We make camera supports for film and advertising studios and sell them through dealers, who also install and service them.
Dealers now ask for a motion control camera robot arm: six powered axes on a rolling, ballasted stand, for shots that must repeat exactly.

1. We expect to sell 100 a year. The build cost, without the control cabinet, should stay under €30,000.
2. It carries a 10 kg camera package, with its centre of mass up to 80 mm ahead of the camera plate and 80 mm off the plate's axis.
3. Reach from the pan axis to the wrist's centre is at least 1.9 m. It pans a full turn and rolls the camera ±180°.
4. Fixed to the floor, the three axes that move the arm reach 190°/s and the three that aim the camera 410°/s.
5. Rented studios often forbid drilling. Standing free, the large axes must still run at 25°/s, and a power cut must not tip the rig or turn it on the floor.
6. Fixed to the floor, it repeats a position within ±0.1 mm.
7. The camera's own cables, a bundle of 40 mm, must not hang along the forearm or meet gear grease.
8. It must fit our other equipment:
   - Camera plates: 50 mm bore, 62 mm spigot 5 mm high, eight M4 on 56 mm, one 4 mm pin.
   - Stands: 375 mm square, four M16 threads on a 335 mm square, two 12 mm pins 260 mm apart and 170 mm off centre.
   - Our cabinet: 200 V servo amplifiers, 24 V brake outputs, a safe speed monitor.
9. The rig rolls through double doors. The stand stays within 1.1 × 1.4 m and the whole within 800 kg. Ballast comes off in pieces under 25 kg.
10. It travels in unheated vans down to −10 °C.
11. A dealer's fitter must be able to reset every axis's zero without measuring equipment.
12. We are a machining and welding shop. We can pay for foundry patterns, but not for dies. Our lathe takes 1,000 mm between centres.

**Design reasoning**

**What could tip it over**

The worst case at rest is the arm stretched sideways with 10 kg on it. I estimate 1,100 N·m about the pan axis, to be checked by weighing the links. The jacks stand on two lines 570 mm apart. Without ballast the rig weighs about 480 kg and holds 480 × 9.81 × 0.285 = 1,340 N·m, which leaves almost nothing for a stop. Twelve 20 kg iron plates bring it to 720 kg and 2,010 N·m. They lie in four stacks over the jack posts, under collared caps. The stacks set the plan size: 940 × 1,240 mm.

Turning on the floor is the second limit. Rubber soles at a friction of 0.4, about 520 mm from the centre, hold 720 × 9.81 × 0.4 × 0.52 = 1,470 N·m. A 10 N·m motor brake geared 135 to 1 gives 1,350 N·m on the pan axis, and a fifth lost in the gears raises that to 1,350 / 0.8 = 1,690, so a dropped brake can walk the rig even at the assumed friction. In a power cut the cabinet therefore first ramps the axes to rest, on the amplifiers' DC link and a buffered 24 V supply, and only then drops the brakes. The ramp is set in the amplifiers, and the buffered supply is added to the cabinet. Whether the link's charge lasts through that ramp is to be tested. If not, the pan motor needs a weaker brake. The drives' peak torques are higher than the free-standing rig can take. So there are two modes. Standing free, the cabinet's monitor holds the three large axes to 30°/s. For full speed, four M16 anchors pass through sleeves in the rails and clamp them, with their hollow steel feet, straight onto the floor, so no preload goes through rail or jack. At 1.5 times the shoulder's peak, with the arm swinging along the rails, each of the two far anchors sees (6,000 − 1,200) / (2 × 0.34) ≈ 7 kN. On the diagonal one anchor sees about 8.5 kN. The arm's push at shoulder height comes on top and is still to be worked out.

The dolly is welded from box section and plate. Swivel castors sit in bays of the rails and take the load when the jacks are wound up.

**Links and large drives**

I make the lower arm 760 mm and the forearm 1,190 mm, with the forearm 200 mm above the elbow. Equal links would put the 30 kg elbow group about 215 mm further out, or 63 N·m more on the shoulder. The reach is 150 + 760 + √(200² + 1,190²) = 2,117 mm.

The shoulder motor gives 11.5 N·m at stall. Through 156 to 1 at 80 % that is 1,430 N·m. It needs less than the 1,100 estimated about the pan axis, since the shoulder lies 150 mm further forward. At 190°/s it turns at 4,940 rpm, under its 5,000. The elbow needs about 340 N·m by estimate and has 412, at 141 to 1.

Base, turret and lower arm are ductile iron. Low down, mass helps the stand, and the lower arm carries a stop lug that sees about 110 kN. From the elbow outward the castings are A356 aluminium, because mass there loads two drives. At 100 a year sand casting suits all of these: a pattern is affordable and a die is not. The wrist's body, nose and bearing retainer are milled from 6061 block and plate.

**A full turn with the harness inside**

A motor on the pan axis would be simpler, but the harness would then have to loop round the outside of the base. I stand the motor 112 mm to the side. A 24-tooth pinion drives an 88-tooth wheel on a hollow reducer, and the harness rises through a steel tube on the axis. About a metre of it lies in a flat coil in the base and takes up the turn.

Flared acetal bushes protect the harness at the tube's ends. Their 0.08 mm press fit is gone after about 15 K of cooling, since acetal shrinks some 0.005 mm per kelvin more than steel on this diameter. In a cold van they would come loose, so each has eight barbed fingers that snap into a groove.

A fixed stop would cost part of the full turn. Instead the turret's tab pushes a steel dog along a trough, and the axis blocks at about 181°. The drive's 2,450 N·m makes 11 kN there, which a polyurethane pad takes. In an overrun an aluminium cup behind it should fold at about 35 kN over 33 mm, or 1,150 J, against an estimated 950 J at full speed and reach. The cup is then replaced. If the drive still pushes, that takes 950 / (35 − 11) ≈ 40 mm, so cup and trough must grow.

**The camera's cables**

Outside the forearm, a 40 mm bundle would whip round it as it rolls. I give it a 50 mm bore from the rear hood to the camera plate. An aluminium tube runs from hood to fork and turns with the forearm. It is 1,118 mm long, too long for our lathe, so the lead-in for its O-ring is milled in V-blocks.

Motors at the wrist would block that bore, so both 150 W wrist motors lie in the yoke, beside the tube. Bevel pairs and belts carry their motion to the bend axis. With the load at the brief's limit the bend axis needs 98 × √(0.18² + 0.08²) = 19 N·m, plus 2 to 3 for the wrist itself, and has 26. With the wrist bent square, the forearm's roll sees about the same and has 30. Camera roll needs 98 × 0.08 = 8 N·m and has 12. Its last stage is a hollow 88-tooth gear on the flange. A seal in the gear's back runs on a hard sleeve and shuts the grease off from the bore.

**Building and servicing it**

Motors, reducers, bearings, bevel gears and belts are catalogue parts. The dolly is welded first, then its top plate is faced and drilled. Base, reducer and turret go on as one group, followed by the shoulder drive, lower arm, elbow, forearm and wrist. Each wrist drive is a closed block, plugged in the hand before it enters its cheek.

Once its four screws and its cable clips are undone, the rear hood slides back with every plug inside it in place. The wrist's plugs sit behind a lid, and the belts behind the yoke covers. Pan and bend are zeroed with a pin through two holes, the other four axes with a blade in two facing keyways.

**Check against the brief**

- Cost: not shown; parts and hours must be costed against the €30,000. Catalogue drives, sand castings and laser-cut sheet serve it.
- Payload: met at rest at the stated offsets, by the torques above.
- Reach and travel: met, with 2,117 mm for 1,900, a full pan turn and ±210° of camera roll.
- Speed, anchored: the motors turn fast enough, with 190 to 210°/s on the large axes and 410 to 610°/s on the others. Whether their torque suffices there is to be worked out.
- Free-standing: speed met, with 30°/s for 25. If the shoulder brake drops at that speed, I estimate that two feet lift by 2 mm at most. Tipping and turning are both to be tested.
- Repeatability: to be tested. On reversal the pan gears' play alone moves the wrist by 0.24 / 88 / 36.75 × 2,117 = 0.16 of the 0.2 mm allowed. If the test fails, that play must be cut first.
- Cables: room for the 40 mm bundle is met, with a 50 mm bore. How a full bundle flexes at 135° of bend, and whether the seals keep it clean, are to be tested.
- Interfaces: met on plate and stand, from the 62 mm spigot to M16 on 335 mm. Whether the cabinet's amplifiers give 50 A peak must be asked.
- Size, mass and ballast: met, with 940 × 1,240 mm (of 1,100 × 1,400), 720 kg (of 800) and 20 kg plates (of 25). The folded height for doors is to be checked. With the arm folded over the middle, each castor carries about 180 kg of its 300.
- Cold transport: to be tested.
- Zeroing: met with pins and a blade.

These weak spots stay open:

- The pan reducer's bearings take 2,450 N·m of tilt in normal starts and stops, so planned moves keep the shoulder under 2,100. Its 4,000 N·m peak is for emergencies.
- The harness loops at shoulder and elbow flex tightly at the ends of travel and are wearing parts, whose life a flex test must show.

**Unsensed anchors and weak shoulder stops**

Besides the pan stop's short cup and trough, I don't accept these two, which must change before release:

- Nothing senses the anchors: the rigger releases full speed with a key and must check them first. The speed monitor must refuse the key until it senses that all four are tight. Still to be worked out are a sensor at each anchor that answers to the clamping force, the force that it asks for, which must lie above the highest anchor load once that is known, and its cable to the monitor. Both connectors on the base are full, so that cable needs a way of its own.
- The shoulder buffers absorb about 430 J each, but an unbraked overrun at full speed and reach brings about 700. The stops must take the whole 700 J. At the same 110 kN that asks for buffers about 20 × 700 / 430 = 33 mm high, 13 mm more than now. Setting both faces of the lug back by as much would leave about two thirds of its thickness, and so only some 150 × (2/3)² = 67 kN of the 150 it bears. Lug, landing faces and travel have to be laid out anew together.

Both needs are missed: the model still has the 430 J buffers, and it lacks the anchor sensing.

design.py (build123d, millimetres) builds the pieces and their assembly, and ends with product, the parts list, where each made piece names the folder of its shop programs. Its other words: bodies: what moves as one, the first standing still; joins: how the copies of a body hold; joints: a tree, each at 0 in the pose drawn; stops: copies that meet at the end of a range; couples: gears, screws, belts and cables; followers: pushed along until they touch; order: each copy with the way it comes from, and how far; show: about six seconds of the product at work; pushed: stays until it is moved on; yearly: how many are made in a year; spec: the ratings, loads, sizes and flows of such a product; drives: what moves each axis; tools: tool points with their payload; harnesses: wires and cables with their ends, holds and runs, cut to length. Part 1 of 5:

FILE: design.py
"""Six-axis camera arm with a hollow wrist, on a column and a ballasted dolly. Millimetres and degrees."""

import functools
import math
from bisect import bisect
from collections import namedtuple
from itertools import accumulate

from build123d import *

# In each link X points forward, Y to the robot's left and Z up, with the lower arm upright and the forearm level.

# A machined feature faces one way, such as "-Y"; its places are given on the other two axes.
# An outline is a counter-clockwise list of corners: the centre and the radius of each.
Facing = namedtuple("Facing", "name way floor top outline")
Pocket = namedtuple("Pocket", "name way floor top outline cored", defaults=(0,))
Seat = namedtuple("Seat", "name way floor top outline cored", defaults=(0,))  # H7, with a lead-in
Drilled = namedtuple("Drilled", "name way top spots d depth")  # through
Sunk = namedtuple("Sunk", "name way top spots d depth")  # counterbore or spot face
Reamed = namedtuple("Reamed", "name way top spots d depth through", defaults=(False,))
Tapped = namedtuple("Tapped", "name way top spots d depth through", defaults=(False,))
Spur = namedtuple("Spur", "module teeth start end play")  # the play is that of the pair, on the pitch circle
Bevel = namedtuple("Bevel", "module teeth mate hub hub_end face play")  # the face width is a share of the cone distance
Belt = namedtuple("Belt", "teeth driver driven")
Bearing = namedtuple("Bearing", "bore outside width")
Buffer = namedtuple("Buffer", "d height stud")  # polyurethane, bonded to a steel plate with a stud
Lug = namedtuple("Lug", "buffer z lean way level spot")  # a face of a stop lug, leaned about the axis at height z of the lower arm
Clamp = namedtuple("Clamp", "bore width height length pitch screw")
Servo = namedtuple("Servo", "frame flange stator brake length pilot pcd screw shaft reach key tap socket signal outlet")
Reducer = namedtuple("Reducer", "hub body flange inset front back length bore case_pcd case_screw case_count hub_pcd hub_screw hub_count")


def polar(r, angle, u=0, v=0):
    return u + r * math.cos(math.radians(angle)), v + r * math.sin(math.radians(angle))


def leaned(angle, x, z):
    """A place on X and Z, turned about Y."""
    return polar(x, -angle, *polar(z, 90 - angle))


def bolt_circle(pcd, count, u=0, v=0, start=None):
    return [polar(pcd / 2, (180 / count if start is None else start) + 360 * k / count, u, v) for k in range(count)]


def grid(us, vs):
    return [(u, v) for u in us for v in vs]


def both(size):
    return -size, size


def sign(way):
    return -1 if way[0] == "-" else 1


def disc(d, u=0, v=0):
    return [(u, v, d / 2)]


def oblong(u0, u1, v0, v1, r):
    return [(u0 + r, v0 + r, r), (u1 - r, v0 + r, r), (u1 - r, v1 - r, r), (u0 + r, v1 - r, r)]


def square(side, r):
    return oblong(*both(side / 2), *both(side / 2), r)


def grown(outline, by):
    return [(u, v, r + by) for u, v, r in outline]


def groove(way, level, bore, u=0, v=0, spigot=True):
    """The recess for an O-ring of this bore in a face. With no spigot inside the ring, the outer wall locates it."""
    return Pocket("O-ring groove", way, level - sign(way) * GROOVE_DEPTH, level, disc(bore + 2 * (GROOVE_WIDTH if spigot else CORD), u, v), bore * spigot)


def zero_mark(way, level, r, angle, u=0, v=0, depth=4):
    """A keyway in a rim of radius r. At the zero of an axis, a gauge blade drops into the two that face each other"""
    return Pocket("zero mark", way, level - sign(way) * depth, level, [(*polar(r + out, angle, u, v), MARK_W / 2) for out in both(2)])


def drain(way, level, spot, length):
    """A plugged way out for spent grease, on the side of a gear room away from its inlet"""
    return [Drilled("grease way", way, level, [spot], DRAIN_D - PITCH[DRAIN_D], length), Tapped("grease outlet", way, level, [spot], DRAIN_D, DRAIN_D + 4)]


def case_spots(unit, u=0, v=0):
    return bolt_circle(unit.case_pcd, unit.case_count, u, v)


def hub_spots(unit, u=0, v=0):
    return bolt_circle(unit.hub_pcd, unit.hub_count, u, v)


def pitch_radius(teeth):
    return teeth * BELT_PITCH / (2 * math.pi)


def belt_span(belt):
    """Distance between the pulleys at which a belt of stock length is taut."""
    r1, r2, span = pitch_radius(belt.driver), pitch_radius(belt.driven), belt.teeth * BELT_PITCH / 2
    for _ in range(8):
        lean = math.asin((r2 - r1) / span)
        span = (belt.teeth * BELT_PITCH - math.pi * (r1 + r2) - 2 * lean * (r2 - r1)) / (2 * math.cos(lean))
    return span


# Axes
MOUNT_Z = 550
SHOULDER_X, SHOULDER_Z = SHOULDER = (150, 440)
ARM_LENGTH, ELBOW_OFFSET, FOREARM_LENGTH, FLANGE_X = 760, 200, 1190, 100
POSE = {"swivel": -60, "shoulder": -46.5, "elbow": -31, "roll": 46, "bend": -69, "twist": 0}
LIMITS = {"swivel": (-180, 180), "shoulder": (-105, 155), "elbow": (-86, 160), "roll": (-150, 150), "bend": (-135, 90), "twist": (-210, 210)}

# Fits and allowances
PLAY, GRIP, BOND, RUN = 0.04, 0.02, 0.03, 0.1  # on the diameter: pilot, press fit, gap for retaining compound, running gap inside a unit
EASE, NIP = 0.1, 0.08  # more room in the largest milled pilots; gap that lets screws clamp a bearing ring
CLOSE_PLAY = 0.02  # the pilots of motors and reducer cases, which centre an input gear
LEAD_IN, STOCK, COVER_STOCK, DRAFT = 0.5, 3, 2, 0.028
GASKET, GASKET_GAP = 1, 0.85
PITCH = {2.5: 0.45, 3: 0.5, 4: 0.7, 5: 0.8, 6: 1, 8: 1.25, 10: 1.5, 12: 1.75, 16: 2, 24: 3, 30: 1.5, 32: 1.5}
CLEAR = {2.5: 2.9, 3: 3.4, 4: 4.5, 5: 5.5, 6: 6.6, 8: 9, 10: 11, 12: 13.5, 16: 18}
CAP_HEAD = {2.5: 4.5, 3: 5.5, 4: 7, 5: 8.5, 6: 10, 8: 13, 10: 16, 12: 18, 16: 24}
HEX_KEY = {2.5: 2, 3: 2.5, 4: 3, 5: 4, 6: 5, 8: 6, 10: 8, 12: 10, 16: 14}
CORD, GROOVE_DEPTH, GROOVE_WIDTH = 2, 1.6, 2.7  # O-rings under motors and reducers, squeezed a fifth
MARK_W, DRAIN_D, WASHER_T, SHIM_T = 6, 10, 0.6, 0.5
EYEBOLT = (12, 21)  # thread and depth for DIN 580 eyebolts of 340 kg, which come out before the arm runs

# Bought drives; lengths count from a motor's flange and from a reducer's output face
BIG_SERVO = Servo(130, 14, 155, 205, 250, 110, 145, 8, 24, 58, 8, 8, 23, 17, "-Z")
ELBOW_SERVO = Servo(110, 12, 90, 135, 175, 95, 130, 8, 19, 40, 6, 6, 17, 12, "+Y")
ROLL_SERVO = Servo(60, 7, 52, 82, 102, 50, 70, 5, 14, 30, 5, 0, 0, 0, "-Y")
WRIST_SERVO = Servo(40, 5, 70, 104, 128, 30, 46, 4, 8, 23, 0, 0, 0, 0, "+Z")
SWIVEL_UNIT = Reducer(176, 200, 250, 7, 25, 50, 72, 96, 228, 10, 12, 142, 12, 8)
SHOULDER_UNIT = Reducer(172, 200, 238, 7, 34, 59, 104, 40, 220, 10, 16, 130, 12, 12)
ELBOW_UNIT = Reducer(112, 130, 159, 7, 24, 44, 66, 32, 145, 6, 16, 84, 10, 8)
BEND_UNIT = Reducer(50, 60, 76, 3, 24, 28, 28, 16, 68, 4, 8, 36, 5, 6)
BEND_HEAD_DEPTH, BEND_CASE_PINS, BEND_HUB_PINS = 7, grid(both(BEND_UNIT.case_pcd / 2), [0]), grid(both(BEND_UNIT.hub_pcd / 2), [0])
BEND_PIN = (4, 10)  # diamond pins: the pilots centre the bend reducer's case and output, and the pins bear only round the axis
GEARBOX_BODY, GEARBOX_NOSE, GEARBOX_COLLAR, GEARBOX_REACH = 83, 92, 93, 118  # two-stage planetary gearbox of axis 4, with the flange and shaft sizes of its motor
WRIST_SOCKETS = [(7.2, 10.2, 6.2), (4.5, 10.3, 4.5)]  # width, length and depth for a Micro-Fit 2x3 and a JST GH 7 plug
CARRIER_RING, SHOULDER_HUB_RING, ELBOW_HUB_RING = 110, 95, 50  # O-rings inside the output bolt circles
FOOT_BEARING, SMALL_BEARING = Bearing(6, 19, 6), Bearing(8, 19, 6)  # 626 and 698 with rubbing seals
PINION_BEARING, MITRE_BEARING = Bearing(8, 22, 7), Bearing(15, 28, 7)  # 608 and 6902 with rubbing seals
ROLL_BEARING, TRUNNION_BEARING, FLANGE_BEARING = Bearing(80, 165, 22), Bearing(50, 65, 7), Bearing(60, 90, 13)
ROLL_INNER_PCD, ROLL_OUTER_PCD, ROLL_SCREW_COUNT, ROLL_HEAD_DEPTH = 97, 148, 10, 5.4
SWIVEL_SEAL, ROLL_SEAL, FLANGE_SEAL = Bearing(60, 80, 8), Bearing(85, 100, 9), Bearing(70, 78, 5)
LARGE_CLAMP, BASE_CLAMP, MEDIUM_CLAMP = Clamp(24, 60, 48, 30, 42, 6), Clamp(21, 48, 36, 30, 33, 6), Clamp(17, 42, 32, 16, 28, 5)
LEAD_CLAMP = MEDIUM_CLAMP._replace(bore=14)
PASSAGE_SEAL = Bearing(55, 63, 5)  # turns with the flange gear and keeps the grease of axis 6 from the camera's cables
INSERT_DEPTH, BULKHEAD_DEPTH, LEAD_BORE, TAIL_D = 12, 12, 8, 29.5
SHOULDER_BUFFER, ELBOW_BUFFER, BUFFER_STUD = Buffer(50, 20, 10), Buffer(40, 20, 8), 12

# Dolly
TRACK, POST_PITCH, CASTOR_PITCH, ANCHOR_PITCH = 570, 870, 600, 340
RAIL_W, RAIL_H, RAIL_WALL, RAIL_R, RAIL_LENGTH, RAIL_Z = 90, 140, 10, 15, 950, 42
DECK_Z, DECK_T, DECK_LENGTH, PLATE_EDGE = RAIL_Z + RAIL_H, 30, 660, 0.5  # the plates' cut edges are broken
DECK_OUTLINE = oblong(*both((TRACK - RAIL_W) / 2), *both(DECK_LENGTH / 2), 3)
CAP_T, CAP_OUTLINE = 5, grown(oblong(*both(RAIL_W / 2), *both(RAIL_H / 2), RAIL_R), -4)
COLUMN_W, COLUMN_WALL, COLUMN_R, TOP_T, TOP_VENT = 280, 10, 20, 22, 20
COLUMN_H = MOUNT_Z - TOP_T - DECK_Z
POST_D, POST_BORE, POST_SEAT, POST_LENGTH = 38, 26, 30, 354
POST_SPOTS = grid(both(TRACK / 2), both(POST_PITCH / 2))
WEIGHT_D, WEIGHT_T, STACK = 370, 30, 3
CASTOR_H, CASTOR_T, CASTOR_TRAIL, CASTOR_RACE, FORK_GAP, FORK_T = 110, 5, 38, 50, 38, 4  # swivel castors in bays of the rails
WHEEL_D, WHEEL_W, AXLE_D, WHEEL_LIFT = 80, 35, 12, 6
CASTOR_OUTLINE, CASTOR_SCREWS = oblong(*both(42.5), *both(50), 8), grid(both(30), both(40))
CASTOR_SPOTS, CASTOR_Z = grid(both(TRACK / 2), both(CASTOR_PITCH / 2)), CASTOR_H + WHEEL_LIFT
PAD_T, PAD_LENGTH, BAY_R = 12, 164, 5.5
PAD_OUTLINE, BAY_HALF, BAY_TOP = oblong(*both(RAIL_W / 2 - 4), *both(PAD_LENGTH / 2), 3), PAD_LENGTH / 2 + BAY_R, CASTOR_Z + PAD_T - RAIL_Z
PAD_CUTS = [Tapped("castor screws", "+Z", PAD_T, CASTOR_SCREWS, 8, PAD_T, True)]
JACK_D, JACK_Z, JACK_LENGTH, JACK_THREAD, JACK_CHAMFER, JACK_LIFT = 24, 6, 428, 90, 1.5, 18
STEM_D, STEM_LENGTH, STEM_THREAD, LOCK_NUT_H, POST_CAP_H = 16, 72, 52, 8, 8  # a nut on the post's cap pulls the screw tight in its thread
FOOT_D, FOOT_H, FOOT_NECK, FOOT_SEAT, SOLE_T, NUT_COLLAR, NUT_LENGTH = 50, 20, 28, 20, 2, 3, 27
# The screw bears with a 90 degree cone in its foot, free of play; a pin beside the neck of its tip only keeps the foot on
SOCKET_D, NECK_D, NECK_START, NECK_END = 12, 8.6, 3, 8
TIP_R = SOCKET_D / 2 - RUN
TIP_LENGTH, STEM_Z = FOOT_H - JACK_Z - FOOT_SEAT / 2 + TIP_R, JACK_LENGTH - STEM_LENGTH
CONE_END = TIP_LENGTH + JACK_D / 2 - TIP_R
JACK_PROFILE = [(0, 0), (TIP_R - LEAD_IN, 0), (TIP_R, LEAD_IN), (TIP_R, NECK_START), (NECK_D / 2, NECK_START), (NECK_D / 2, NECK_END), (TIP_R, NECK_END), (TIP_R, TIP_LENGTH),
                (JACK_D / 2, CONE_END), (JACK_D / 2, STEM_Z - 4), (STEM_D / 2, STEM_Z), (STEM_D / 2, JACK_LENGTH - JACK_CHAMFER), (STEM_D / 2 - JACK_CHAMFER, JACK_LENGTH), (0, JACK_LENGTH)]
JACK_CUTS = [Facing("square", way, sign(way) * 6, sign(way) * STEM_D / 2, oblong(-20, 20, JACK_LENGTH - 16, JACK_LENGTH + 48, 1)) for way in ("+X", "+Y", "-X", "-Y")]
SOLE_OUTLINE = disc(FOOT_D - 2 * LEAD_IN)  # rubber, for grip on the floor
FOOT_PIN, FOOT_PIN_LENGTH, FOOT_LAND_D = (6.5, JACK_Z + (NECK_START + NECK_END) / 2), 20, 6
FOOT_LANDS = [Pocket("spot face", way, sign(way) * FOOT_PIN_LENGTH / 2, sign(way) * (FOOT_NECK / 2 + 2), disc(FOOT_LAND_D, *FOOT_PIN)) for way in ("-X", "+X")]
FOOT_PIN_HOLE = Reamed("foot pin", "+X", FOOT_PIN_LENGTH / 2, [FOOT_PIN], 4, FOOT_PIN_LENGTH, True)
FOOT_SOCKET = Drilled("screw tip", "+Z", FOOT_H, [(0, 0)], SOCKET_D, FOOT_H)
POST_SCREW_HOLE = Tapped("cap screw", "+Y", POST_D / 2, [(0, POST_LENGTH - 8)], 6, 8, True)  # the cap's collar keeps the weights on
POST_PROFILE = [(POST_SEAT / 2, 0), (POST_D / 2, 0), (POST_D / 2, POST_LENGTH), (POST_SEAT / 2, POST_LENGTH), (POST_SEAT / 2, POST_LENGTH - 28),
                (POST_BORE / 2, POST_LENGTH - 28), (POST_BORE / 2, 28), (POST_SEAT / 2, 28)]
POST_PLUG = (POST_SEAT - 3 * BOND) / 2
POST_CAP_PROFILE = [(8.25, -14), (POST_PLUG, -14), (POST_PLUG, 0), (23, 0), (23, POST_CAP_H), (8.25, POST_CAP_H)]
JACK_NUT_PROFILE = [(JACK_D / 2, -NUT_COLLAR), (18, -NUT_COLLAR), (18, 0), (POST_PLUG, 0), (POST_PLUG, NUT_LENGTH), (JACK_D / 2, NUT_LENGTH)]
FOOT_PROFILE = [(0, SOLE_T), (FOOT_D / 2, SOLE_T), (FOOT_D / 2, 7), (FOOT_NECK / 2, 9), (FOOT_NECK / 2, FOOT_H), (0, FOOT_H)]
# Each M16 floor anchor passes through a sleeve in the rail and a hollow steel foot, and clamps both straight onto the floor
# Without anchors these feet are wound up, so that the jacks' soles carry the rig.
ANCHOR_SPOTS, ANCHOR_R, ANCHOR_LIFT = grid(both(TRACK / 2), both(ANCHOR_PITCH / 2)), CLEAR[16] / 2, 16
SLEEVE_D, SLEEVE_Z, SLEEVE_LENGTH, SLEEVE_THREAD, SLEEVE_BORE = 45, 38, 150, 48, 54
ANCHOR_THREAD, ANCHOR_FOOT_D, ANCHOR_FOOT_T, ANCHOR_FOOT_H, RING_NUT_D, RING_NUT_H = 30, 56, 12, 64, 45, 7
ANCHOR_CORE, ANCHOR_RELIEF = (ANCHOR_THREAD - PITCH[ANCHOR_THREAD]) / 2, (27.7, 3)
SLEEVE_PROFILE = [(ANCHOR_THREAD / 2, 0), (SLEEVE_D / 2, 0), (SLEEVE_D / 2, SLEEVE_LENGTH), (ANCHOR_R, SLEEVE_LENGTH), (ANCHOR_R, SLEEVE_BORE), (ANCHOR_CORE, SLEEVE_BORE),
                  (ANCHOR_CORE, SLEEVE_THREAD), (ANCHOR_THREAD / 2, SLEEVE_THREAD)]
ANCHOR_FOOT_PROFILE = [(ANCHOR_R, 0), (ANCHOR_FOOT_D / 2, 0), (ANCHOR_FOOT_D / 2, ANCHOR_FOOT_T), (ANCHOR_THREAD / 2, ANCHOR_FOOT_T), (ANCHOR_THREAD / 2, ANCHOR_FOOT_H - 1),
                       (ANCHOR_THREAD / 2 - 1, ANCHOR_FOOT_H), (ANCHOR_R, ANCHOR_FOOT_H)]
ANCHOR_FOOT_CUTS = [Facing("spanner flat", way, sign(way) * 25, sign(way) * ANCHOR_FOOT_D / 2, oblong(-20, 20, -5, ANCHOR_FOOT_T + 5, 1)) for way in ("+X", "-X")]
RAIL_CUTS = [
    *[Pocket("post hole", "+Z", RAIL_H - RAIL_WALL - 1, RAIL_H, disc(POST_D + 0.2, 0, y)) for y in both(POST_PITCH / 2)],
    *[Pocket("post hole", "-Z", RAIL_WALL + 1, 0, disc(POST_D + 0.2, 0, y)) for y in both(POST_PITCH / 2)],
    *[Pocket("castor bay", "-Z", RAIL_WALL + 1, 0, oblong(*both(RAIL_W / 2 - 8), y - BAY_HALF, y + BAY_HALF, BAY_R)) for y in both(CASTOR_PITCH / 2)],
    *[Pocket("castor bay", way, x - sign(way) * (RAIL_R + 1), x, oblong(y - BAY_HALF, y + BAY_HALF, -BAY_R, BAY_TOP, BAY_R))
      for way, x in zip(("-X", "+X"), both(RAIL_W / 2)) for y in both(CASTOR_PITCH / 2)],
    *[Pocket("sleeve hole", way, z - sign(way) * (RAIL_WALL + 1), z, disc(SLEEVE_D + 0.2, 0, y)) for way, z in (("-Z", 0), ("+Z", RAIL_H)) for y in both(ANCHOR_PITCH / 2)],
]

# Base; the mounting face is the series' standard: 375 square, four 18 holes on 335, two 12 pins
BASE_OUTLINE, BASE_T, BASE_WASHER_T, BASE_PIN = square(375, 20), 22, 3, (12, 30)
BASE_BOLTS, BASE_PINS = grid(both(335 / 2), both(335 / 2)), grid(both(130), [-170])
BASE_TOP, BASE_WEB_Z, SWIVEL_Z = 208, 113, 135
BASE_CONE = [(0, 10), (162, 10), (161, 25), (150, 30, 10), (137, BASE_TOP + STOCK), (131, BASE_TOP + STOCK), (128.5, SWIVEL_Z + 8, 4), (0, SWIVEL_Z + 8)]
BOX_X, BOX_W, BOX_H, BOX_WALL = -312, 292, 150, 11  # connector box at the rear
PANEL_T, PANEL_OUTLINE, PANEL_WINDOW = 5, oblong(-143, 143, 3, 147, 8), oblong(-124, 124, 22, 128, 10)
PANEL_SCREWS = grid((-133, 0, 133), (12, 138))
POWER_INLET, SIGNAL_INLET = (102, 75, 80), (42, 75, 60)  # place and cut-out length of the rectangular connectors
USER_INLET, AIR_INLET, USER_HOLE, AIR_HOLE = (-3, 55), (-3, 105), 20, 14
LID_T, LID_OUTLINE, LID_WINDOW = 2, oblong(-122, -24, 22, 128, 6), oblong(-110, -36, 32, 118, 5)
LID_SCREWS = grid((-116, -30), (29, 121))
BOARD_W, BOARD_H, BOARD_T, BOARD_AT, BOARD_GAP = 66, 78, 1.6, (-73, 75), 10
BOARD_HOLES, BOARD_PLUG_Y, CELL_Y = grid(both(28), both(34)), -31, (20.5, 2)
HOLDER_HOLES = [(-23.25 * side, y + 6 * side) for y in CELL_Y for side in both(1)]
BOARD_POSTS = [(BOARD_AT[0] + u, BOARD_AT[1] + v) for u, v in BOARD_HOLES]
BASE_CLAMP_X, BASE_CLAMP_Z = -126, 60  # clamp and earth screw face the panel's window
BASE_EARTH_X, BASE_EARTH, RING_TERMINAL_T = -280, (13, 34), 0.8
BASE_DRAIN_Y, BASE_DRAIN_Z, SUMP_Y, SWIVEL_ZERO = 144, 124, 44, (-180, -45)  # an 8 mm pin through turret and base gives the zero of axis 1
TUBE_R, TUBE_BORE, TUBE_COLLAR, TUBE_LENGTH = SWIVEL_SEAL.bore / 2, 54, 5, 148  # hard, ground seal land with a 15 degree lead-in, to DIN 3760
CABLE_TUBE_PROFILE = [(TUBE_BORE / 2, -TUBE_COLLAR), (34, -TUBE_COLLAR), (34, 0), (31 + 2 * GRIP, 0), (31 + 2 * GRIP, 20), (TUBE_R, 22), (TUBE_R, TUBE_LENGTH - 7.5),
                      (TUBE_R - 2, TUBE_LENGTH), (TUBE_BORE / 2 + LEAD_IN, TUBE_LENGTH), (TUBE_BORE / 2, TUBE_LENGTH - LEAD_IN)]
# A flared bush snaps into each end of the tube. Its barbed fingers keep it when the acetal shrinks or creeps
LINER_LENGTH, FINGER_COUNT, FINGER_LENGTH, FINGER_R, SLIT_W = 27, 8, 12, 25.5, 5
BARB, BARB_LEAD, BARB_ROOM, BARB_GROOVE_W = 0.4, 2, 0.2, 3
LINER_R, BARB_R, BARB_SEAT = TUBE_BORE / 2 + 2 * GRIP, TUBE_BORE / 2 + BARB, LINER_LENGTH - BARB_GROOVE_W
BARB_GROOVES = [Pocket("barb groove", way, z - sign(way) * LINER_LENGTH, z - sign(way) * BARB_SEAT, disc(2 * (BARB_R + RUN))) for way, z in (("-Z", -TUBE_COLLAR), ("+Z", TUBE_LENGTH))]
LINER_NECK = [(BARB_R, -BARB_SEAT - BARB_ROOM), (LINER_R, -BARB_SEAT - BARB_ROOM), (LINER_R, 0)]
TUBE_LINER_PROFILE = [(FINGER_R, -LINER_LENGTH), (TUBE_BORE / 2 - RUN, -LINER_LENGTH), (BARB_R, BARB_LEAD - LINER_LENGTH), *LINER_NECK,
                      (31, 0), (31, 7), (28.5, 7), (25.5, 4), (24, -1), (24, -8), (FINGER_R, -14)]
LINER_SLITS = [Pocket("slit", "-Z", FINGER_LENGTH - LINER_LENGTH, -LINER_LENGTH, [(*polar(r, 360 * k / FINGER_COUNT), SLIT_W / 2) for r in (FINGER_R - 1, BARB_R + 1)])
               for k in range(FINGER_COUNT)]
# The stop of axis 1 is a dog that the turret's tab pushes along a greased trough, which allows a full turn
# At the trough's end a pad bears the drive's 11 kN. In an overrun the cup behind it folds at 35 kN over 33 mm (1150 J), and is then renewed.
DOG_X, DOG_Z, DOG_W, DOG_LENGTH, DOG_TRAVEL, DOG_TOP, TROUGH_TOP, DOG_COVER_T = -223, 148, 50, 64, 38, 86, 192, 12
DOG_H, DOG_OUTLINE, DOG_NOSE = TROUGH_TOP - DOG_Z - 0.3, oblong(*both(DOG_W / 2), *both(DOG_LENGTH / 2), 3), oblong(*both(14), *both(16), 3)
CUP_D, CUP_WALL, CUP_LENGTH, CUP_END, CUP_HOLE, CUP_SEAT, CUP_Z, CUP_PAD_T = 34, 2, 56, 4, 16, 4, 23.5, 5
CUP_PROFILE = [(CUP_D / 2 - CUP_WALL, 0), (CUP_D / 2, 0), (CUP_D / 2, CUP_LENGTH), (CUP_HOLE / 2, CUP_LENGTH), (CUP_HOLE / 2, CUP_LENGTH - CUP_END), (CUP_D / 2 - CUP_WALL, CUP_LENGTH - CUP_END)]
DOG_CUTS = [Seat("cup seat", way, sign(way) * (DOG_LENGTH / 2 - CUP_SEAT), sign(way) * DOG_LENGTH / 2, disc(CUP_D + 2 * BOND, 0, CUP_Z)) for way in ("-Y", "+Y")]
TROUGH_HALF = DOG_TRAVEL + DOG_LENGTH / 2 - CUP_SEAT + CUP_LENGTH + CUP_PAD_T
TROUGH, TROUGH_ROOM = oblong(DOG_X - 50, DOG_X + 50, *both(TROUGH_HALF + 14), 8), oblong(DOG_X - 28, DOG_X + 28, *both(TROUGH_HALF), 5)
DOG_SLOT, DOG_SCREWS = oblong(DOG_X - 14.3, DOG_X + 14.3, *both(90), 3), grid((DOG_X - 39, DOG_X + 39), (-100, -22, 22, 100))
DOG_WAY = Pocket("dog's way", "+Z", DOG_Z, DOG_Z + STOCK + 1, oblong(DOG_X - 26.5, DOG_X + 26.5, *both(112), 9))
TOP_CUTS = [Tapped("base bolts", "+Z", TOP_T, BASE_BOLTS, 16, TOP_T, True), Reamed("base pins", "+Z", TOP_T, BASE_PINS, 12, TOP_T, True)]
BASE_CUTS = [
    Facing("mounting face", "-Z", 0, -2 * STOCK, oblong(-325, 195, -195, 195, 5)),
    Pocket("screw land", "-Z", BASE_WEB_Z, BASE_WEB_Z - 5, disc(168), 52),
    Seat("cable tube seat", "-Z", SWIVEL_Z + 9, BASE_WEB_Z, disc(62), 52),
    Drilled("carrier screws", "-Z", BASE_WEB_Z, hub_spots(SWIVEL_UNIT), CLEAR[12], 30),
    Facing("rim", "+Z", BASE_TOP, BASE_TOP + 2 * STOCK, square(290, 5)),
    Facing("trough's rim", "+Z", TROUGH_TOP, TROUGH_TOP + STOCK + 1, grown(TROUGH, 8)),
    DOG_WAY,
    Pocket("reducer land", "+Z", SWIVEL_Z + 5, SWIVEL_Z + 9, disc(208), 52),
    Seat("carrier pilot", "+Z", SWIVEL_Z, SWIVEL_Z + 5, disc(SWIVEL_UNIT.hub + EASE), 52),
    groove("+Z", SWIVEL_Z, CARRIER_RING, spigot=False),
    Sunk("bolt lands", "+Z", BASE_T + 3, BASE_BOLTS, 32, 3),
    Drilled("base bolts", "-Z", 0, BASE_BOLTS, CLEAR[16], BASE_T + 3),
    Reamed("base pins", "-Z", 0, BASE_PINS, 12, BASE_T + 3, True),
    Tapped("dog cover screws", "+Z", TROUGH_TOP, DOG_SCREWS, 10, 20),
    Reamed("zero pin", "+Z", TROUGH_TOP, [SWIVEL_ZERO], 8, 16),
    Sunk("sump hole", "+Z", SWIVEL_Z, [(0, SUMP_Y)], 10, SWIVEL_Z - BASE_DRAIN_Z + 5),
    Facing("panel face", "-X", BOX_X, BOX_X - 6, oblong(-150, 150, -5, BOX_H + 5, 2)),
    Tapped("panel screws", "-X", BOX_X, PANEL_SCREWS, 5, 11),
    Sunk("earth land", "-X", BASE_EARTH_X - STOCK, [BASE_EARTH], 22, STOCK),
    Tapped("earth screw", "-X", BASE_EARTH_X, [BASE_EARTH], 5, 11),
]
BASE_HOLES = [Tapped("clamp screws", "-X", BASE_CLAMP_X, [(0, BASE_CLAMP_Z + z) for z in both(BASE_CLAMP.pitch / 2)], 6, 16),
              *drain("+Y", BASE_DRAIN_Y, (0, BASE_DRAIN_Z), BASE_DRAIN_Y - SUMP_Y)]

# Turret
SWIVEL_PINION, SWIVEL_WHEEL = Spur(2, 24, 0, 16, 0.24), Spur(2, 88, 0, 14, 0.24)
SWIVEL_GEAR_Z, GEAR_ROOM_Z, SWIVEL_MOTOR_Z, SWIVEL_MOTOR_ANGLE = 226, 245, 290, 135
SWIVEL_MOTOR = polar(SWIVEL_PINION.module * (SWIVEL_PINION.teeth + SWIVEL_WHEEL.teeth) / 2, SWIVEL_MOTOR_ANGLE)
SWIVEL_PINION_HUB, SWIVEL_PINION_LENGTH, SWIVEL_SET_Z = 42, 46, 32
WHEEL_RECESS, SWIVEL_BORE, SWIVEL_WHEEL_SCREWS = 2, 66, bolt_circle(81, 6)
TURRET_SEAT_Z, DISC_R, DISC_Z, DISC_TOP, CLAMP_LAND_Z = SWIVEL_Z + SWIVEL_UNIT.back, 205, 212, 260, 252
TURRET_DISC = [(0, TURRET_SEAT_Z - STOCK), (125, TURRET_SEAT_Z - STOCK), (126, DISC_Z + 2, 3), (DISC_R, DISC_Z, 3), (DISC_R, 225, 3), (DISC_R - 8, 228, 2),
               (DISC_R - 8, 253, 6), (50, DISC_TOP + 2), (0, DISC_TOP + 5)]
DRUM_R = 135
TURRET_DRUM = [(0, -23), (DRUM_R, -23), (132, 68, 12), (91, 74, 4), (89, 83), (0, 83)]
DRUM_RIB, DRUM_RIB_Y = [(SHOULDER_X, SHOULDER_Z + r, 7) for r in (86, 122)], 79
TURRET_ROWS = [(240, 42, 184, -16, 116, (4, 6), 0), (300, 54, 200, -16, 98, (4, 6), 0), (360, 50, 228, -15, 66, (4, 6), 0), (420, 50, 245, -14, 50, (4, 6), 0)]
ARM_RELIEF = [(76, 290, 10), (196, 185, 10), (260, 185, 10), (260, 290, 10)]  # lets the lower arm swing down past the disc
TAB_X, TAB_W, TURRET_WINDOW = 232, 36, oblong(136, 166, 6, 64, 10)
TURRET_ANVIL = [(57, 349, 3), (35, 289, 3), (60, 270, 3)]  # the arm's rear buffer lands on it, the front one on the column
TURRET_EYES = [(SHOULDER_Z + DRUM_R - 3, (SHOULDER_X, 28)), (CLAMP_LAND_Z, (-150, -32))]  # level and place; the weight of base and turret lies between them
TURRET_BOSS, TURRET_BOSS_Y = (86, 305), 100  # its screw takes a clip for the camera's cables
TURRET_ROOM = [(232, oblong(62, 168, 2, 98, 22)), (345, oblong(68, 205, 2, 54, 22))]
DRUM_Y, SHOULDER_Y, SHOULDER_MOTOR_Y = -20, -54, 80
SHOULDER_SEAT_Y = SHOULDER_Y + SHOULDER_UNIT.back
HARNESS_Y = -158
SWIVEL_PORT_Z, SWIVEL_PORTS = 256, [(-36, -62), (36, -66)]  # grease inlet and vent; the outlet is in the base
TURRET_CLAMP, RISER_CLAMP, MOTOR_CLAMP = (-45, HARNESS_Y, 0), (-75, -75, 225), (20, 130, 90)  # place and heading
NIPPLE_Y, TURRET_NIPPLES = SHOULDER_MOTOR_Y, [polar(78, angle, *SHOULDER) for angle in (45, 135)]


def clamp_spots(clamp, u, v, heading):
    return [polar(clamp.pitch / 2, heading + side, u, v) for side in both(90)]


TURRET_CUTS = [
    Facing("reducer face", "-Z", TURRET_SEAT_Z, TURRET_SEAT_Z - STOCK - 1, square(260, 5)),
    Pocket("gear room wall", "-Z", GEAR_ROOM_Z - 5, TURRET_SEAT_Z, disc(190), 180),
    Pocket("gear room roof", "-Z", GEAR_ROOM_Z, GEAR_ROOM_Z - 5, disc(190), 70),
    Seat("seal seat", "-Z", GEAR_ROOM_Z + SWIVEL_SEAL.width, GEAR_ROOM_Z, disc(SWIVEL_SEAL.outside), 66),
    Seat("reducer pilot", "-Z", SWIVEL_Z + SWIVEL_UNIT.length + 2, TURRET_SEAT_Z, disc(SWIVEL_UNIT.body + EASE), 188),
    groove("-Z", TURRET_SEAT_Z, SWIVEL_UNIT.body),
    Tapped("reducer screws", "-Z", TURRET_SEAT_Z, case_spots(SWIVEL_UNIT), 10, 23),
    Pocket("motor land", "+Z", SWIVEL_MOTOR_Z, SWIVEL_MOTOR_Z + 12, [(-160, -5, 20), (-70, -5, 20), (-12, 79, 18), (-14, 160, 20), (-160, 160, 20)]),
    Sunk("motor corner", "+Z", SWIVEL_MOTOR_Z + 8, [polar(76, 0, *SWIVEL_MOTOR)], 25, 8),
    Seat("motor pilot", "+Z", SWIVEL_MOTOR_Z - 8, SWIVEL_MOTOR_Z, disc(BIG_SERVO.pilot, *SWIVEL_MOTOR)),
    groove("+Z", SWIVEL_MOTOR_Z, BIG_SERVO.pilot, *SWIVEL_MOTOR),
    Pocket("pinion well", "+Z", SWIVEL_GEAR_Z - 3, SWIVEL_MOTOR_Z - 8, disc(60, *SWIVEL_MOTOR)),
    Tapped("motor screws", "+Z", SWIVEL_MOTOR_Z, bolt_circle(BIG_SERVO.pcd, 4, *SWIVEL_MOTOR, 0), 8, 19),
    *[Pocket("clamp land", "+Z", CLAMP_LAND_Z, top, disc(d, u, v)) for (u, v, _), d, top in (
        (TURRET_CLAMP, 70, DISC_TOP), (RISER_CLAMP, 46, DISC_TOP + 4), (MOTOR_CLAMP, 46, SWIVEL_MOTOR_Z))],
    Tapped("clamp screws", "+Z", CLAMP_LAND_Z, clamp_spots(LARGE_CLAMP, *TURRET_CLAMP), 6, 15),
    Tapped("clamp screws", "+Z", CLAMP_LAND_Z, clamp_spots(MEDIUM_CLAMP, *RISER_CLAMP) + clamp_spots(MEDIUM_CLAMP, *MOTOR_CLAMP), 5, 11),
    Sunk("grease port lands", "+Z", DISC_TOP + 4, SWIVEL_PORTS, 12, DISC_TOP + 4 - SWIVEL_PORT_Z),
    Tapped("grease ports", "+Z", SWIVEL_PORT_Z, SWIVEL_PORTS, 6, SWIVEL_PORT_Z - GEAR_ROOM_Z, True),
    Sunk("zero pin land", "+Z", DISC_TOP, [SWIVEL_ZERO], 12, DISC_TOP - CLAMP_LAND_Z),
    Reamed("zero pin", "+Z", CLAMP_LAND_Z, [SWIVEL_ZERO], 8, CLAMP_LAND_Z - DISC_Z, True),
    *[cut for z, spot in TURRET_EYES for cut in (Pocket("eyebolt land", "+Z", z, z + 6, disc(32, *spot)), Tapped("eyebolt", "+Z", z, [spot], *EYEBOLT))],
    Pocket("drum rim", "-Y", DRUM_Y, DRUM_Y - STOCK - 1, disc(278, *SHOULDER), 230),
    Pocket("shoulder reducer face", "-Y", SHOULDER_SEAT_Y, DRUM_Y, disc(244, *SHOULDER), 190),
    Seat("shoulder reducer pilot", "-Y", SHOULDER_Y + SHOULDER_UNIT.length + 2, SHOULDER_SEAT_Y, disc(SHOULDER_UNIT.body, *SHOULDER), 100),
    Seat("shoulder motor pilot", "-Y", SHOULDER_MOTOR_Y, SHOULDER_Y + SHOULDER_UNIT.length + 2, disc(BIG_SERVO.pilot, *SHOULDER), 100),  # in line with the reducer's pilot
    groove("-Y", SHOULDER_SEAT_Y, SHOULDER_UNIT.body, *SHOULDER),
    Tapped("shoulder reducer screws", "-Y", SHOULDER_SEAT_Y, case_spots(SHOULDER_UNIT, *SHOULDER), 10, 23),
    zero_mark("-Y", DRUM_Y, DRUM_R, 0, *SHOULDER),
    Pocket("shoulder motor land", "+Y", SHOULDER_MOTOR_Y, SHOULDER_MOTOR_Y + 5, disc(184, *SHOULDER), 100),
    groove("+Y", SHOULDER_MOTOR_Y, BIG_SERVO.pilot, *SHOULDER),
    Tapped("shoulder motor screws", "+Y", SHOULDER_MOTOR_Y, bolt_circle(BIG_SERVO.pcd, 4, *SHOULDER, 0), 8, 19),
    Drilled("grease ways", "+Y", NIPPLE_Y, TURRET_NIPPLES, 5, 30),
    Tapped("grease ports", "+Y", NIPPLE_Y, TURRET_NIPPLES, 6, 8),
]
TURRET_HOLES = [Tapped("side screw", "+Y", TURRET_BOSS_Y, [TURRET_BOSS], 8, 14)]

# Lower arm: rows of height, outer and inner face, front and rear edge, fullness
ARM_ROWS = [(30, -104, -30, -120, 120, 5), (95, -116, -27, -98, 98, 5), (160, -127, -25, -78, 78, 6), (240, -137, -25, -66, 66, 6), (390, -138, -25, -60, 60, 6),
            (410, -139, -27, -59, 59, 6), (430, -139, -35, -59, 59, 6), (490, -139, -61, -57, 57, 6), (510, -139, -69, -57, 57, 6), (530, -139, -71, -57, 57, 6),
            (620, -135, -72, -64, 64, 6), (700, -124, -73, -72, 72, 5), (750, -116, -75, -74, 74, 5)]
ARM_WALL, ARM_WINDOWS = 10, [[(0, z - 20, 20), (0, z + 20, 20)] for z in (335, 465)]
SHOULDER_HUB = [(0, -18), (DRUM_R, -18), (DRUM_R, -110, 28), (80, -118), (0, -118)]
ELBOW_HUB = [(0, -65), (82, -65), (82, -124, 14), (54, -128), (0, -128)]
ARM_LUGS = [("+X", 128, (-47, 120)), ("-X", -86, (-92, 622))]  # way, reach and place of the two lifting lugs
ELBOW_Y, ARM_PAD_Y, SHOULDER_WEB_Y, ELBOW_WEB_Y = -74, HARNESS_Y + LARGE_CLAMP.height / 2, -79, -94
ARM_CLAMPS, COVER_POSTS = (268, 552), grid(both(32), (305, 515))
# Each stop is a lug of the arm's casting with a buffer on both sides, which lands with its whole face just past the controller's limit.
# A shoulder buffer takes 430 J at 110 kN, where its lug bears 150; an elbow buffer takes 250 J.
SHOULDER_LUG = [(140, -60), (194, -60), (194, 33, 30), (140, 33)]
SHOULDER_STOPS = [Lug(SHOULDER_BUFFER, 0, -54.5, "-X", 79, (8, 152)), Lug(SHOULDER_BUFFER, 0, 42.5, "+X", -112, (8, 129))]
ELBOW_STOP_LEAN, ELBOW_STOP_T, ELBOW_STOP_OUTLINE = 160, 36, oblong(-100, -30, 95, 135, 6)
ELBOW_STOPS = [Lug(ELBOW_BUFFER, ARM_LENGTH, ELBOW_STOP_LEAN, way, sign(way) * ELBOW_STOP_T / 2, (-50, 115)) for way in ("-X", "+X")]
GUARD_W, GUARD_H, GUARD_T, GUARD_R, GUARD_START, GUARD_END, GUARD_GAP = 90, 46, 2, 4, 250, 568, 55
ARM_CUTS = [
    Pocket("skirt", "+Y", -23, -18, disc(276), 230),
    Pocket("screw room", "+Y", -36, -23, disc(246), 195),
    Pocket("reducer room", "+Y", -45, -36, disc(208), 195),
    Pocket("reducer land", "+Y", SHOULDER_Y + 5, -45, disc(208)),
    Seat("shoulder pilot", "+Y", SHOULDER_Y, SHOULDER_Y + 5, disc(SHOULDER_UNIT.hub + EASE)),
    groove("+Y", SHOULDER_Y, SHOULDER_HUB_RING, spigot=False),
    Pocket("elbow face", "+Y", ELBOW_Y + 5, ELBOW_Y + 9, disc(170, 0, ARM_LENGTH)),
    Seat("elbow pilot", "+Y", ELBOW_Y, ELBOW_Y + 5, disc(ELBOW_UNIT.hub, 0, ARM_LENGTH)),
    groove("+Y", ELBOW_Y, ELBOW_HUB_RING, 0, ARM_LENGTH, spigot=False),
    Drilled("shoulder screws", "+Y", SHOULDER_Y, hub_spots(SHOULDER_UNIT), CLEAR[12], 29),
    Drilled("elbow screws", "+Y", ELBOW_Y, hub_spots(ELBOW_UNIT, 0, ARM_LENGTH), CLEAR[10], 24),
    zero_mark("+Y", -23, DRUM_R, 0),
    zero_mark("+Y", ELBOW_Y + 5, 82, 180, 0, ARM_LENGTH),
    Facing("harness land", "-Y", ARM_PAD_Y, ARM_PAD_Y - 7, oblong(-60, 60, 190, 650, 5)),
    Pocket("shoulder screw land", "-Y", SHOULDER_WEB_Y, SHOULDER_WEB_Y - 5, disc(154)),
    Pocket("elbow screw land", "-Y", ELBOW_WEB_Y, ELBOW_WEB_Y - 5, disc(104, 0, ARM_LENGTH)),
    Tapped("clamp screws", "-Y", ARM_PAD_Y, grid(both(LARGE_CLAMP.pitch / 2), ARM_CLAMPS), 6, 15, True),
    Tapped("guard posts", "-Y", ARM_PAD_Y, COVER_POSTS, 5, 11),
]
ARM_DRAINS = [(SHOULDER_WEB_Y, (0, 0)), (ELBOW_WEB_Y, (0, ARM_LENGTH))]
ARM_HOLES = [hole for y, spot in ARM_DRAINS for hole in drain("-Y", y, spot, 28)] + [Tapped("eyebolt", way, reach, [spot], *EYEBOLT) for way, reach, spot in ARM_LUGS]
STUD_HOLES = [(lug, Tapped("buffer stud", lug.way, lug.level, [lug.spot], lug.buffer.stud, BUFFER_STUD + 3)) for lug in SHOULDER_STOPS]
STUD_HOLES += [(lug, Tapped("buffer studs", lug.way, lug.level, [lug.spot], lug.buffer.stud, ELBOW_STOP_T, True)) for lug in ELBOW_STOPS[:1]]

# Elbow housing
ROLL_PINION, ROLL_WHEEL = Spur(1.5, 30, 0, 16, 0.06), Spur(1.5, 80, 20, 34, 0.06)  # cut in heat-treated steel and not quenched after
ROLL_MOTOR = (ROLL_PINION.module * (ROLL_PINION.teeth + ROLL_WHEEL.teeth) / 2, ELBOW_OFFSET)
REAR_X, GEARBOX_X, ROLL_WHEEL_X, ROLL_ROOM_X, ROLL_SEAT_X, ROLL_X, ROLL_BORE = 105, 152, 153, 168, 210, 240, 76
ROLL_INNER_SCREWS, ROLL_OUTER_SCREWS = (bolt_circle(pcd, ROLL_SCREW_COUNT) for pcd in (ROLL_INNER_PCD, ROLL_OUTER_PCD))
ROLL_PINION_HUB, ROLL_PINION_LENGTH, ROLL_SET_Z, ROLL_SCREW_GRIP = 30, 26, 21, 20
GEARBOX_ROOM, PINION_WELL_X = [(ROLL_MOTOR[0] + u, ROLL_MOTOR[1] + v, r) for u, v, r in square(ROLL_SERVO.frame + 3, 6.5)], ROLL_WHEEL_X + ROLL_WHEEL.end + 3
PINION_BOSS, PINION_BOSS_Y = oblong(120, 199, ELBOW_OFFSET - 36, ELBOW_OFFSET + 36, 16), 116
MESH_PLAY, MESH_SCREW, ROLL_PORT = 0.5, (GEARBOX_X + 5.5, ELBOW_OFFSET), (180, ELBOW_OFFSET)  # the screw pushes the gearbox into mesh before it is clamped
ROLL_DRAIN_Z, ROLL_DRAIN = 95, (185, -10)
ELBOW_SEAT_Y, ELBOW_RIM_Y, ELBOW_MOTOR_Y, JUNCTION_Y = ELBOW_Y + ELBOW_UNIT.back, -62, 60, -135
ELBOW_DRUM = [(0, -65), (90, -65), (92, 0), (89, 54, 8), (79, 56, 2), (77, 63), (0, 63)]
ELBOW_NECK = [(y, grown([(0, 0, 85), (x, 106, 14), (-24, 96, 20)], by)) for y, x, by in ((-26, 132, -8), (-20, 142, -0.7), (0, 154, 0), (45, 150, -1.5), (52, 149, -8))]
ELBOW_LUG, ELBOW_LUG_Y = [(-38, -58, 24), (-62, -90, 19)], 48
ELBOW_LUG_SCREWS = bolt_circle(16, 2, *ELBOW_LUG[1][:2], -35)  # for a bracket of the camera's cables
ANVIL_Y, ANVIL_OFFSET = -66, ELBOW_STOP_T / 2 + ELBOW_BUFFER.height + 3  # a rib beside the neck, whose ends meet the arm's buffers
ANVIL_FRONT, ANVIL_REAR = (ELBOW_STOP_LEAN + limit + past for limit, past in zip(LIMITS["elbow"], both(1)))
ELBOW_ANVIL = [*[(*leaned(ANVIL_FRONT, -ANVIL_OFFSET, r), 3) for r in (72, 135)], (118, 116, 3), *[(*leaned(ANVIL_REAR, ANVIL_OFFSET, r), 3) for r in (129, 72)]]
BARREL = [(0, 110), (80, 110), (82, 160), (93, 176, 10), (92, 241), (0, 241)]
GEAR_CASE = [(0, oblong(99, 170, 97, 291, 9)), (92, oblong(100.7, 165, 104, 288, 9)), (162, oblong(102, 124, 122, 286, 8))]
JUNCTION_BOX = oblong(100, 232, 98, 287, 14)
JUNCTION_ROOM = oblong(119, 221, 111, 268, 26)
JUNCTION_OUTLINE, JUNCTION_DEPTH, HOOD_WALL, HOOD_FOOT = oblong(106, 231, 99, 286, 13), 62, 4, 41
JUNCTION_SCREWS = grid((117, 220), (110, 275))
ACCESS_Y, ACCESS_OUTLINE, ACCESS_WINDOW = -200, oblong(118, 219, 120, 265, 10), oblong(132, 205, 132, 253, 11)  # lid over the wrist harness's plugs
ACCESS_SCREWS = grid((125, 212), (132, 192.5, 253))
# A bridge across the junction box carries the clamp that ends the elbow's loop, and a plate into which the wrist's two plugs latch
BRIDGE, JUNCTION_CLAMP = oblong(JUNCTION_Y - 12, JUNCTION_Y + 12, 164, 198, 4), (186, 181, 110)
INLINE_PLUGS, PLUG_PLATE_SCREWS = grid((142, 158), [147]), grid((138, 153), [174])
PLUG_PLATE_OUTLINE = [(135, 135, 4), (164, 135, 4), (164, 156, 4), (156, 178, 4), (135, 178, 4)]
SPOUT_X, SPOUT_Y, SPOUT_Z, SPOUT_ANGLE, SPOUT_BORE = 62, -162, 177, 45, 32
HOOD_X, JUNCTION_TOP, HOOD_PARTING, JUNCTION_PARTING = -45, JUNCTION_Y - JUNCTION_DEPTH, REAR_X + COVER_STOCK, JUNCTION_Y + COVER_STOCK
HOOD_STEPS = [(HOOD_X, oblong(-64, 161, 135, 284, 13)), (48, oblong(-133, 0, 137, 282, 13))]
HOOD_SCREWS = grid((-122, 148), (148, 271))

HOOD_SIDE_Y, HOOD_SIDE_SCREW = 159.5, (81, 236)  # the screw in the hood's side takes a clip for the camera's cables
HOOD_CLAMP, WIRE_WAY, WRIST_WIRE_WAY, HOOD_EARTH, TIE_POST, TIE_POST_H = (-52, 254), (-108, 240), (-108, 185), (28, 248), (-42, 224), 35
ELBOW_PORT_X, ELBOW_PORTS = -70, grid([16], both(26))  # grease inlet and vent; the outlet is in the lower arm
# User socket and air coupling stand on a plate of the housing and pass through the hood, which so comes off with every plug in place
USER_OUTLET, AIR_OUTLET = OUTLETS = grid([130], (213, 243))
OUTLET_POSTS, OUTLET_POST_H, OUTLET_T, FOAM_T = [(141, 186), (121, 264)], 140, 4, 4
OUTLET_X, FOAM_OUTLINE = REAR_X - OUTLET_POST_H - OUTLET_T, [(*USER_OUTLET, 19), (*AIR_OUTLET, 17.5)]
OUTLET_OUTLINE = [(*OUTLET_POSTS[0], 9), FOAM_OUTLINE[1], (*OUTLET_POSTS[1], 9), FOAM_OUTLINE[0]]
OUTLET_WAYS = [disc(d, *spot) for d, spot in zip((30, 23), OUTLETS)]
# The elbow motor's leads are laid, with their plugs on, in a groove and a slit grommet under the hood's gasket
LEAD_Y, GROMMET_Z, GROMMET_T, GROMMET_OUTLINE = 128, 138, 18, square(20, 5.5)
CLIP_Z, CLIP_SCREW, CLIP_W, CLIP_T = 139.5, (-25, 116), 12, 1.5
# The camera's cables run from the hood to the fork in a tube of their own, which turns with the forearm
PASSAGE, GUIDE_D, GUIDE_START, BUSH_X, GUIDE_PCD = 50, 53, HOOD_X - 11, HOOD_X - 3, 68
ELBOW_CUTS = [
    Facing("junction face", "-Y", JUNCTION_Y, JUNCTION_Y - STOCK - 1, grown(JUNCTION_BOX, 4)),
    Pocket("drum rim", "-Y", ELBOW_RIM_Y, ELBOW_RIM_Y - STOCK - 1, disc(186), 155),
    Pocket("reducer face", "-Y", ELBOW_SEAT_Y, ELBOW_RIM_Y, disc(164), 120),
    Seat("reducer pilot", "-Y", ELBOW_Y + ELBOW_UNIT.length + 2, ELBOW_SEAT_Y, disc(ELBOW_UNIT.body), 120),
    groove("-Y", ELBOW_SEAT_Y, ELBOW_UNIT.body),
    Tapped("reducer screws", "-Y", ELBOW_SEAT_Y, case_spots(ELBOW_UNIT), 6, 17),
    Tapped("junction screws", "-Y", JUNCTION_Y, JUNCTION_SCREWS, 5, 11),
    Tapped("junction clamp", "-Y", JUNCTION_Y, clamp_spots(MEDIUM_CLAMP, *JUNCTION_CLAMP), 5, 12, True),
    Tapped("plug plate", "-Y", JUNCTION_Y, PLUG_PLATE_SCREWS, 5, 12, True),
    zero_mark("-Y", ELBOW_RIM_Y, 90, 180),
    Pocket("motor land", "+Y", ELBOW_MOTOR_Y, ELBOW_MOTOR_Y + STOCK + 1, disc(160), 85),
    Seat("motor pilot", "+Y", 36, ELBOW_MOTOR_Y, disc(ELBOW_SERVO.pilot), 85),
    groove("+Y", ELBOW_MOTOR_Y, ELBOW_SERVO.pilot),
    Tapped("motor screws", "+Y", ELBOW_MOTOR_Y, bolt_circle(ELBOW_SERVO.pcd, 4), 8, 15),
    Sunk("plug lands", "+Y", PINION_BOSS_Y + 6, [MESH_SCREW, ROLL_PORT], 12, 6),
    Tapped("mesh screw", "+Y", PINION_BOSS_Y, [MESH_SCREW], 5, 9, True),
    Tapped("grease port", "+Y", PINION_BOSS_Y, [ROLL_PORT], 6, 9, True),
    Tapped("lug screws", "+Y", ELBOW_LUG_Y, ELBOW_LUG_SCREWS, 6, 14),
    Facing("barrel rim", "+X", ROLL_X - 2, ROLL_X + 2, oblong(-95, 95, ELBOW_OFFSET - 95, ELBOW_OFFSET + 95, 5)),
    Seat("roll bearing seat", "+X", ROLL_SEAT_X, ROLL_X - 2, disc(ROLL_BEARING.outside + PLAY, 0, ELBOW_OFFSET), 120),
    Pocket("gear room", "+X", ROLL_ROOM_X, ROLL_SEAT_X, disc(130, 0, ELBOW_OFFSET), 84),
    Seat("seal seat", "+X", ROLL_ROOM_X - ROLL_SEAL.width, ROLL_ROOM_X, disc(ROLL_SEAL.outside, 0, ELBOW_OFFSET), 84),
    Tapped("roll bearing screws", "+X", ROLL_SEAT_X, bolt_circle(ROLL_OUTER_PCD, ROLL_SCREW_COUNT, 0, ELBOW_OFFSET), 5, 15),
    zero_mark("+X", ROLL_X - 2, 92, 90, 0, ELBOW_OFFSET),
    Facing("rear face", "-X", REAR_X, REAR_X - 9, oblong(-140, 166, 132, 295, 1)),
    Pocket("lead groove", "-X", REAR_X + GROMMET_T - 3, REAR_X - 5, [(LEAD_Y, z, 5.5) for z in (112, 190)]),
    Pocket("grommet seat", "-X", REAR_X + GROMMET_T, REAR_X - 5, [(LEAD_Y + u, GROMMET_Z + v, r) for u, v, r in GROMMET_OUTLINE]),
    Pocket("gearbox room", "-X", GEARBOX_X, REAR_X, GEARBOX_ROOM),
    Seat("pinion well", "-X", PINION_WELL_X, GEARBOX_X, disc(ROLL_SERVO.pilot + MESH_PLAY, *ROLL_MOTOR)),
    groove("-X", GEARBOX_X, ROLL_SERVO.pilot, *ROLL_MOTOR),
    Sunk("grease port wells", "-X", ELBOW_PORT_X - 24, ELBOW_PORTS, 14, 24),
    Tapped("elbow grease ports", "-X", ELBOW_PORT_X, ELBOW_PORTS, 6, 17, True),
    *[Pocket("wire way", "-X", REAR_X + 20, REAR_X, disc(d, *spot)) for d, spot in ((36, WIRE_WAY), (30, WRIST_WIRE_WAY))],
    Tapped("roll motor screws", "-X", GEARBOX_X, bolt_circle(ROLL_SERVO.pcd, 4, *ROLL_MOTOR), 5, 11.5),
    Tapped("hood screws", "-X", REAR_X, HOOD_SCREWS, 5, 10.5),
    Tapped("clamp, posts and earth screw", "-X", REAR_X, [*clamp_spots(LEAD_CLAMP, *HOOD_CLAMP, 0), TIE_POST, HOOD_EARTH, *OUTLET_POSTS], 5, 10),
]
ELBOW_HOLES = drain("-Z", ROLL_DRAIN_Z, ROLL_DRAIN, 46)
HOOD_CUTS = [
    Facing("rim", "+X", REAR_X, REAR_X + COVER_STOCK + 1, oblong(-138, 166, 121, 289, 1)),
    Drilled("screws", "+X", REAR_X, HOOD_SCREWS, CLEAR[5], HOOD_FOOT),
    Facing("bush land", "-X", BUSH_X, BUSH_X - COVER_STOCK - 1, oblong(*both(45), ELBOW_OFFSET - 45, ELBOW_OFFSET + 45, 1)),
    Sunk("screw wells", "-X", HOOD_X, HOOD_SCREWS, 10, REAR_X - HOOD_FOOT - HOOD_X),
    Pocket("passage", "-X", HOOD_X + HOOD_WALL + 1, BUSH_X, disc(GUIDE_D + 1.5, 0, ELBOW_OFFSET)),
    *[Pocket("outlet hole", "-X", HOOD_X + HOOD_WALL + 1, HOOD_X - 1, way) for way in OUTLET_WAYS],
    Tapped("bush screws", "-X", BUSH_X, bolt_circle(GUIDE_PCD, 4, 0, ELBOW_OFFSET), 4, HOOD_X + HOOD_WALL - BUSH_X, True),
    Sunk("side screw land", "+Y", HOOD_SIDE_Y + 1.5, [HOOD_SIDE_SCREW], 12, 1.5),
    Tapped("side screw", "+Y", HOOD_SIDE_Y, [HOOD_SIDE_SCREW], 5, 11, True),
    Pocket("clip land", "-Z", CLIP_Z, CLIP_Z - 2, [(CLIP_SCREW[0], y, 9) for y in (CLIP_SCREW[1], LEAD_Y + 2)]),
    Tapped("clip screw", "-Z", CLIP_Z, [CLIP_SCREW], 5, 8, True),
]
JUNCTION_CUTS = [
    Facing("rim", "+Y", JUNCTION_Y, JUNCTION_Y + COVER_STOCK + 1, oblong(101, 236, 55, 291, 1)),
    Drilled("screws", "+Y", JUNCTION_Y, JUNCTION_SCREWS, CLEAR[5], HOOD_FOOT),
    Sunk("screw wells", "-Y", JUNCTION_TOP, JUNCTION_SCREWS, 10, JUNCTION_DEPTH - HOOD_FOOT),
    Facing("lid land", "-Y", ACCESS_Y, ACCESS_Y - COVER_STOCK - 1, grown(ACCESS_OUTLINE, 3)),
    Pocket("window", "-Y", JUNCTION_TOP + HOOD_WALL + 1, ACCESS_Y, ACCESS_WINDOW),
    Tapped("lid screws", "-Y", ACCESS_Y, ACCESS_SCREWS, 4, JUNCTION_TOP + HOOD_WALL - ACCESS_Y, True),
]
SPOUT_CUTS = [  # with the cover turned about Y until its spout points along -Z
    Pocket("spout face", "-Z", SPOUT_Z, SPOUT_Z - 5, oblong(SPOUT_X - 27, SPOUT_X + 33, SPOUT_Y - 40, SPOUT_Y + 40, 11)),
    Pocket("spout", "-Z", SPOUT_Z + 50, SPOUT_Z, disc(SPOUT_BORE - PITCH[SPOUT_BORE], SPOUT_X, SPOUT_Y)),
    Tapped("conduit fitting", "-Z", SPOUT_Z, [(SPOUT_X, SPOUT_Y)], SPOUT_BORE, BULKHEAD_DEPTH + 3),
]

# Forearm: rows of length, bottom and top, right and left, fullness
EXTENSION_X, YOKE_X, JOINT_Z, JOINT_PILOT, JOINT_BORE, ROLL_PILOT = 262, 790, 7, 78, 72, 118
ROLL_FACE, ROLL_SPIGOT_R = ROLL_SEAT_X + ROLL_BEARING.width - ROLL_X, (ROLL_BEARING.bore - PLAY) / 2
ROLL_FLANGE_PROFILE = [(ROLL_BORE / 2, ROLL_FACE - 4), (ROLL_SPIGOT_R, ROLL_FACE - 4), (ROLL_SPIGOT_R, ROLL_FACE), (57, ROLL_FACE), (57, 1), (88, 1), (88, 17), (84, 22),
                       ((ROLL_PILOT - PLAY) / 2, 22), ((ROLL_PILOT - PLAY) / 2, 26), (ROLL_BORE / 2 + 3, 26), (ROLL_BORE / 2, 20)]
EXTENSION_SCREWS, EXTENSION_PIN, GUIDE_TUBE_SCREWS = bolt_circle(148, 8), (0, -74), bolt_circle(GUIDE_PCD, 4)
ROLL_FLANGE_CUTS = [
    Sunk("bearing screw heads", "+Z", 26, ROLL_INNER_SCREWS, 10, 26 - ROLL_FACE - ROLL_SCREW_GRIP),
    Drilled("bearing screws", "+Z", ROLL_FACE + ROLL_SCREW_GRIP, ROLL_INNER_SCREWS, CLEAR[5], ROLL_SCREW_GRIP),
    Tapped("extension screws", "+Z", 22, EXTENSION_SCREWS, 8, 21, True),
    Reamed("extension pin", "+Z", 22, [EXTENSION_PIN], 6, 10),
    zero_mark("-Z", 1, 88, 90),
]
MOUTH_FLANGE, MOUTH_SOCKET = 5, 10


def mouth_profile(play):
    """An end piece of the guide tube: a flange, a socket for the tube and a flared lip that covers its edge."""
    return [(39, 0), (39, MOUTH_FLANGE), (29.5, MOUTH_FLANGE), (29.5, 15), (PASSAGE / 2 + 3, 15), (PASSAGE / 2, MOUTH_SOCKET + 1), (PASSAGE / 2, MOUTH_SOCKET),
            ((GUIDE_D + play) / 2, MOUTH_SOCKET)]


TUBE_MOUTH_PROFILE = [*mouth_profile(RUN), ((GUIDE_D + RUN) / 2, 0)]
TUBE_BUSH_PROFILE = [*mouth_profile(3 * RUN), ((GUIDE_D + 3 * RUN) / 2, GROOVE_WIDTH), (GUIDE_D / 2 + 0.85 * CORD, GROOVE_WIDTH), (GUIDE_D / 2 + 0.85 * CORD, 0)]
MOUTH_CUTS = [Drilled("screws", "+Z", MOUTH_FLANGE, GUIDE_TUBE_SCREWS, CLEAR[4], MOUTH_FLANGE)]
EXTENSION_ROWS = [(270, -58, 58, -58, 58, 2), (315, -50, 57, -52, 52, 2.8), (400, -48, 57, -50, 50, 4), (490, -49, 55, -50, 50, 4), (550, -49, 51, -50, 50, 4),
                  (620, -49, 55, -50, 50, 4), (730, -48, 55, -50, 50, 4), (782, -37, 57, -47, 47, 3.5)]
EXTENSION_WALL, EXTENSION_FLANGE = 7, 14
EXTENSION_COLLAR = [(0, EXTENSION_X - 5), (84, EXTENSION_X - 5), (84, EXTENSION_X + EXTENSION_FLANGE, 2), (61, EXTENSION_X + EXTENSION_FLANGE, 8), (45, 300), (0, 300)]
JOINT_OUTLINE = [(-48, -20, 18), (0, -21, 18), (48, -20, 18), (48, 43, 18), (0, 44, 18), (-48, 43, 18)]
YOKE_SCREWS, YOKE_PIN = grid(both(57), (-16, 12, 40)), (-56, -2)
FLAT_PAD = [(345, 0, 16), (465, -4, 18), (478, 30, 18), (338, 34, 16)]
SMALL_PAD, SIDE_RIB = oblong(512, 578, 4, 36, 10), oblong(600, 730, -30, 0, 12)
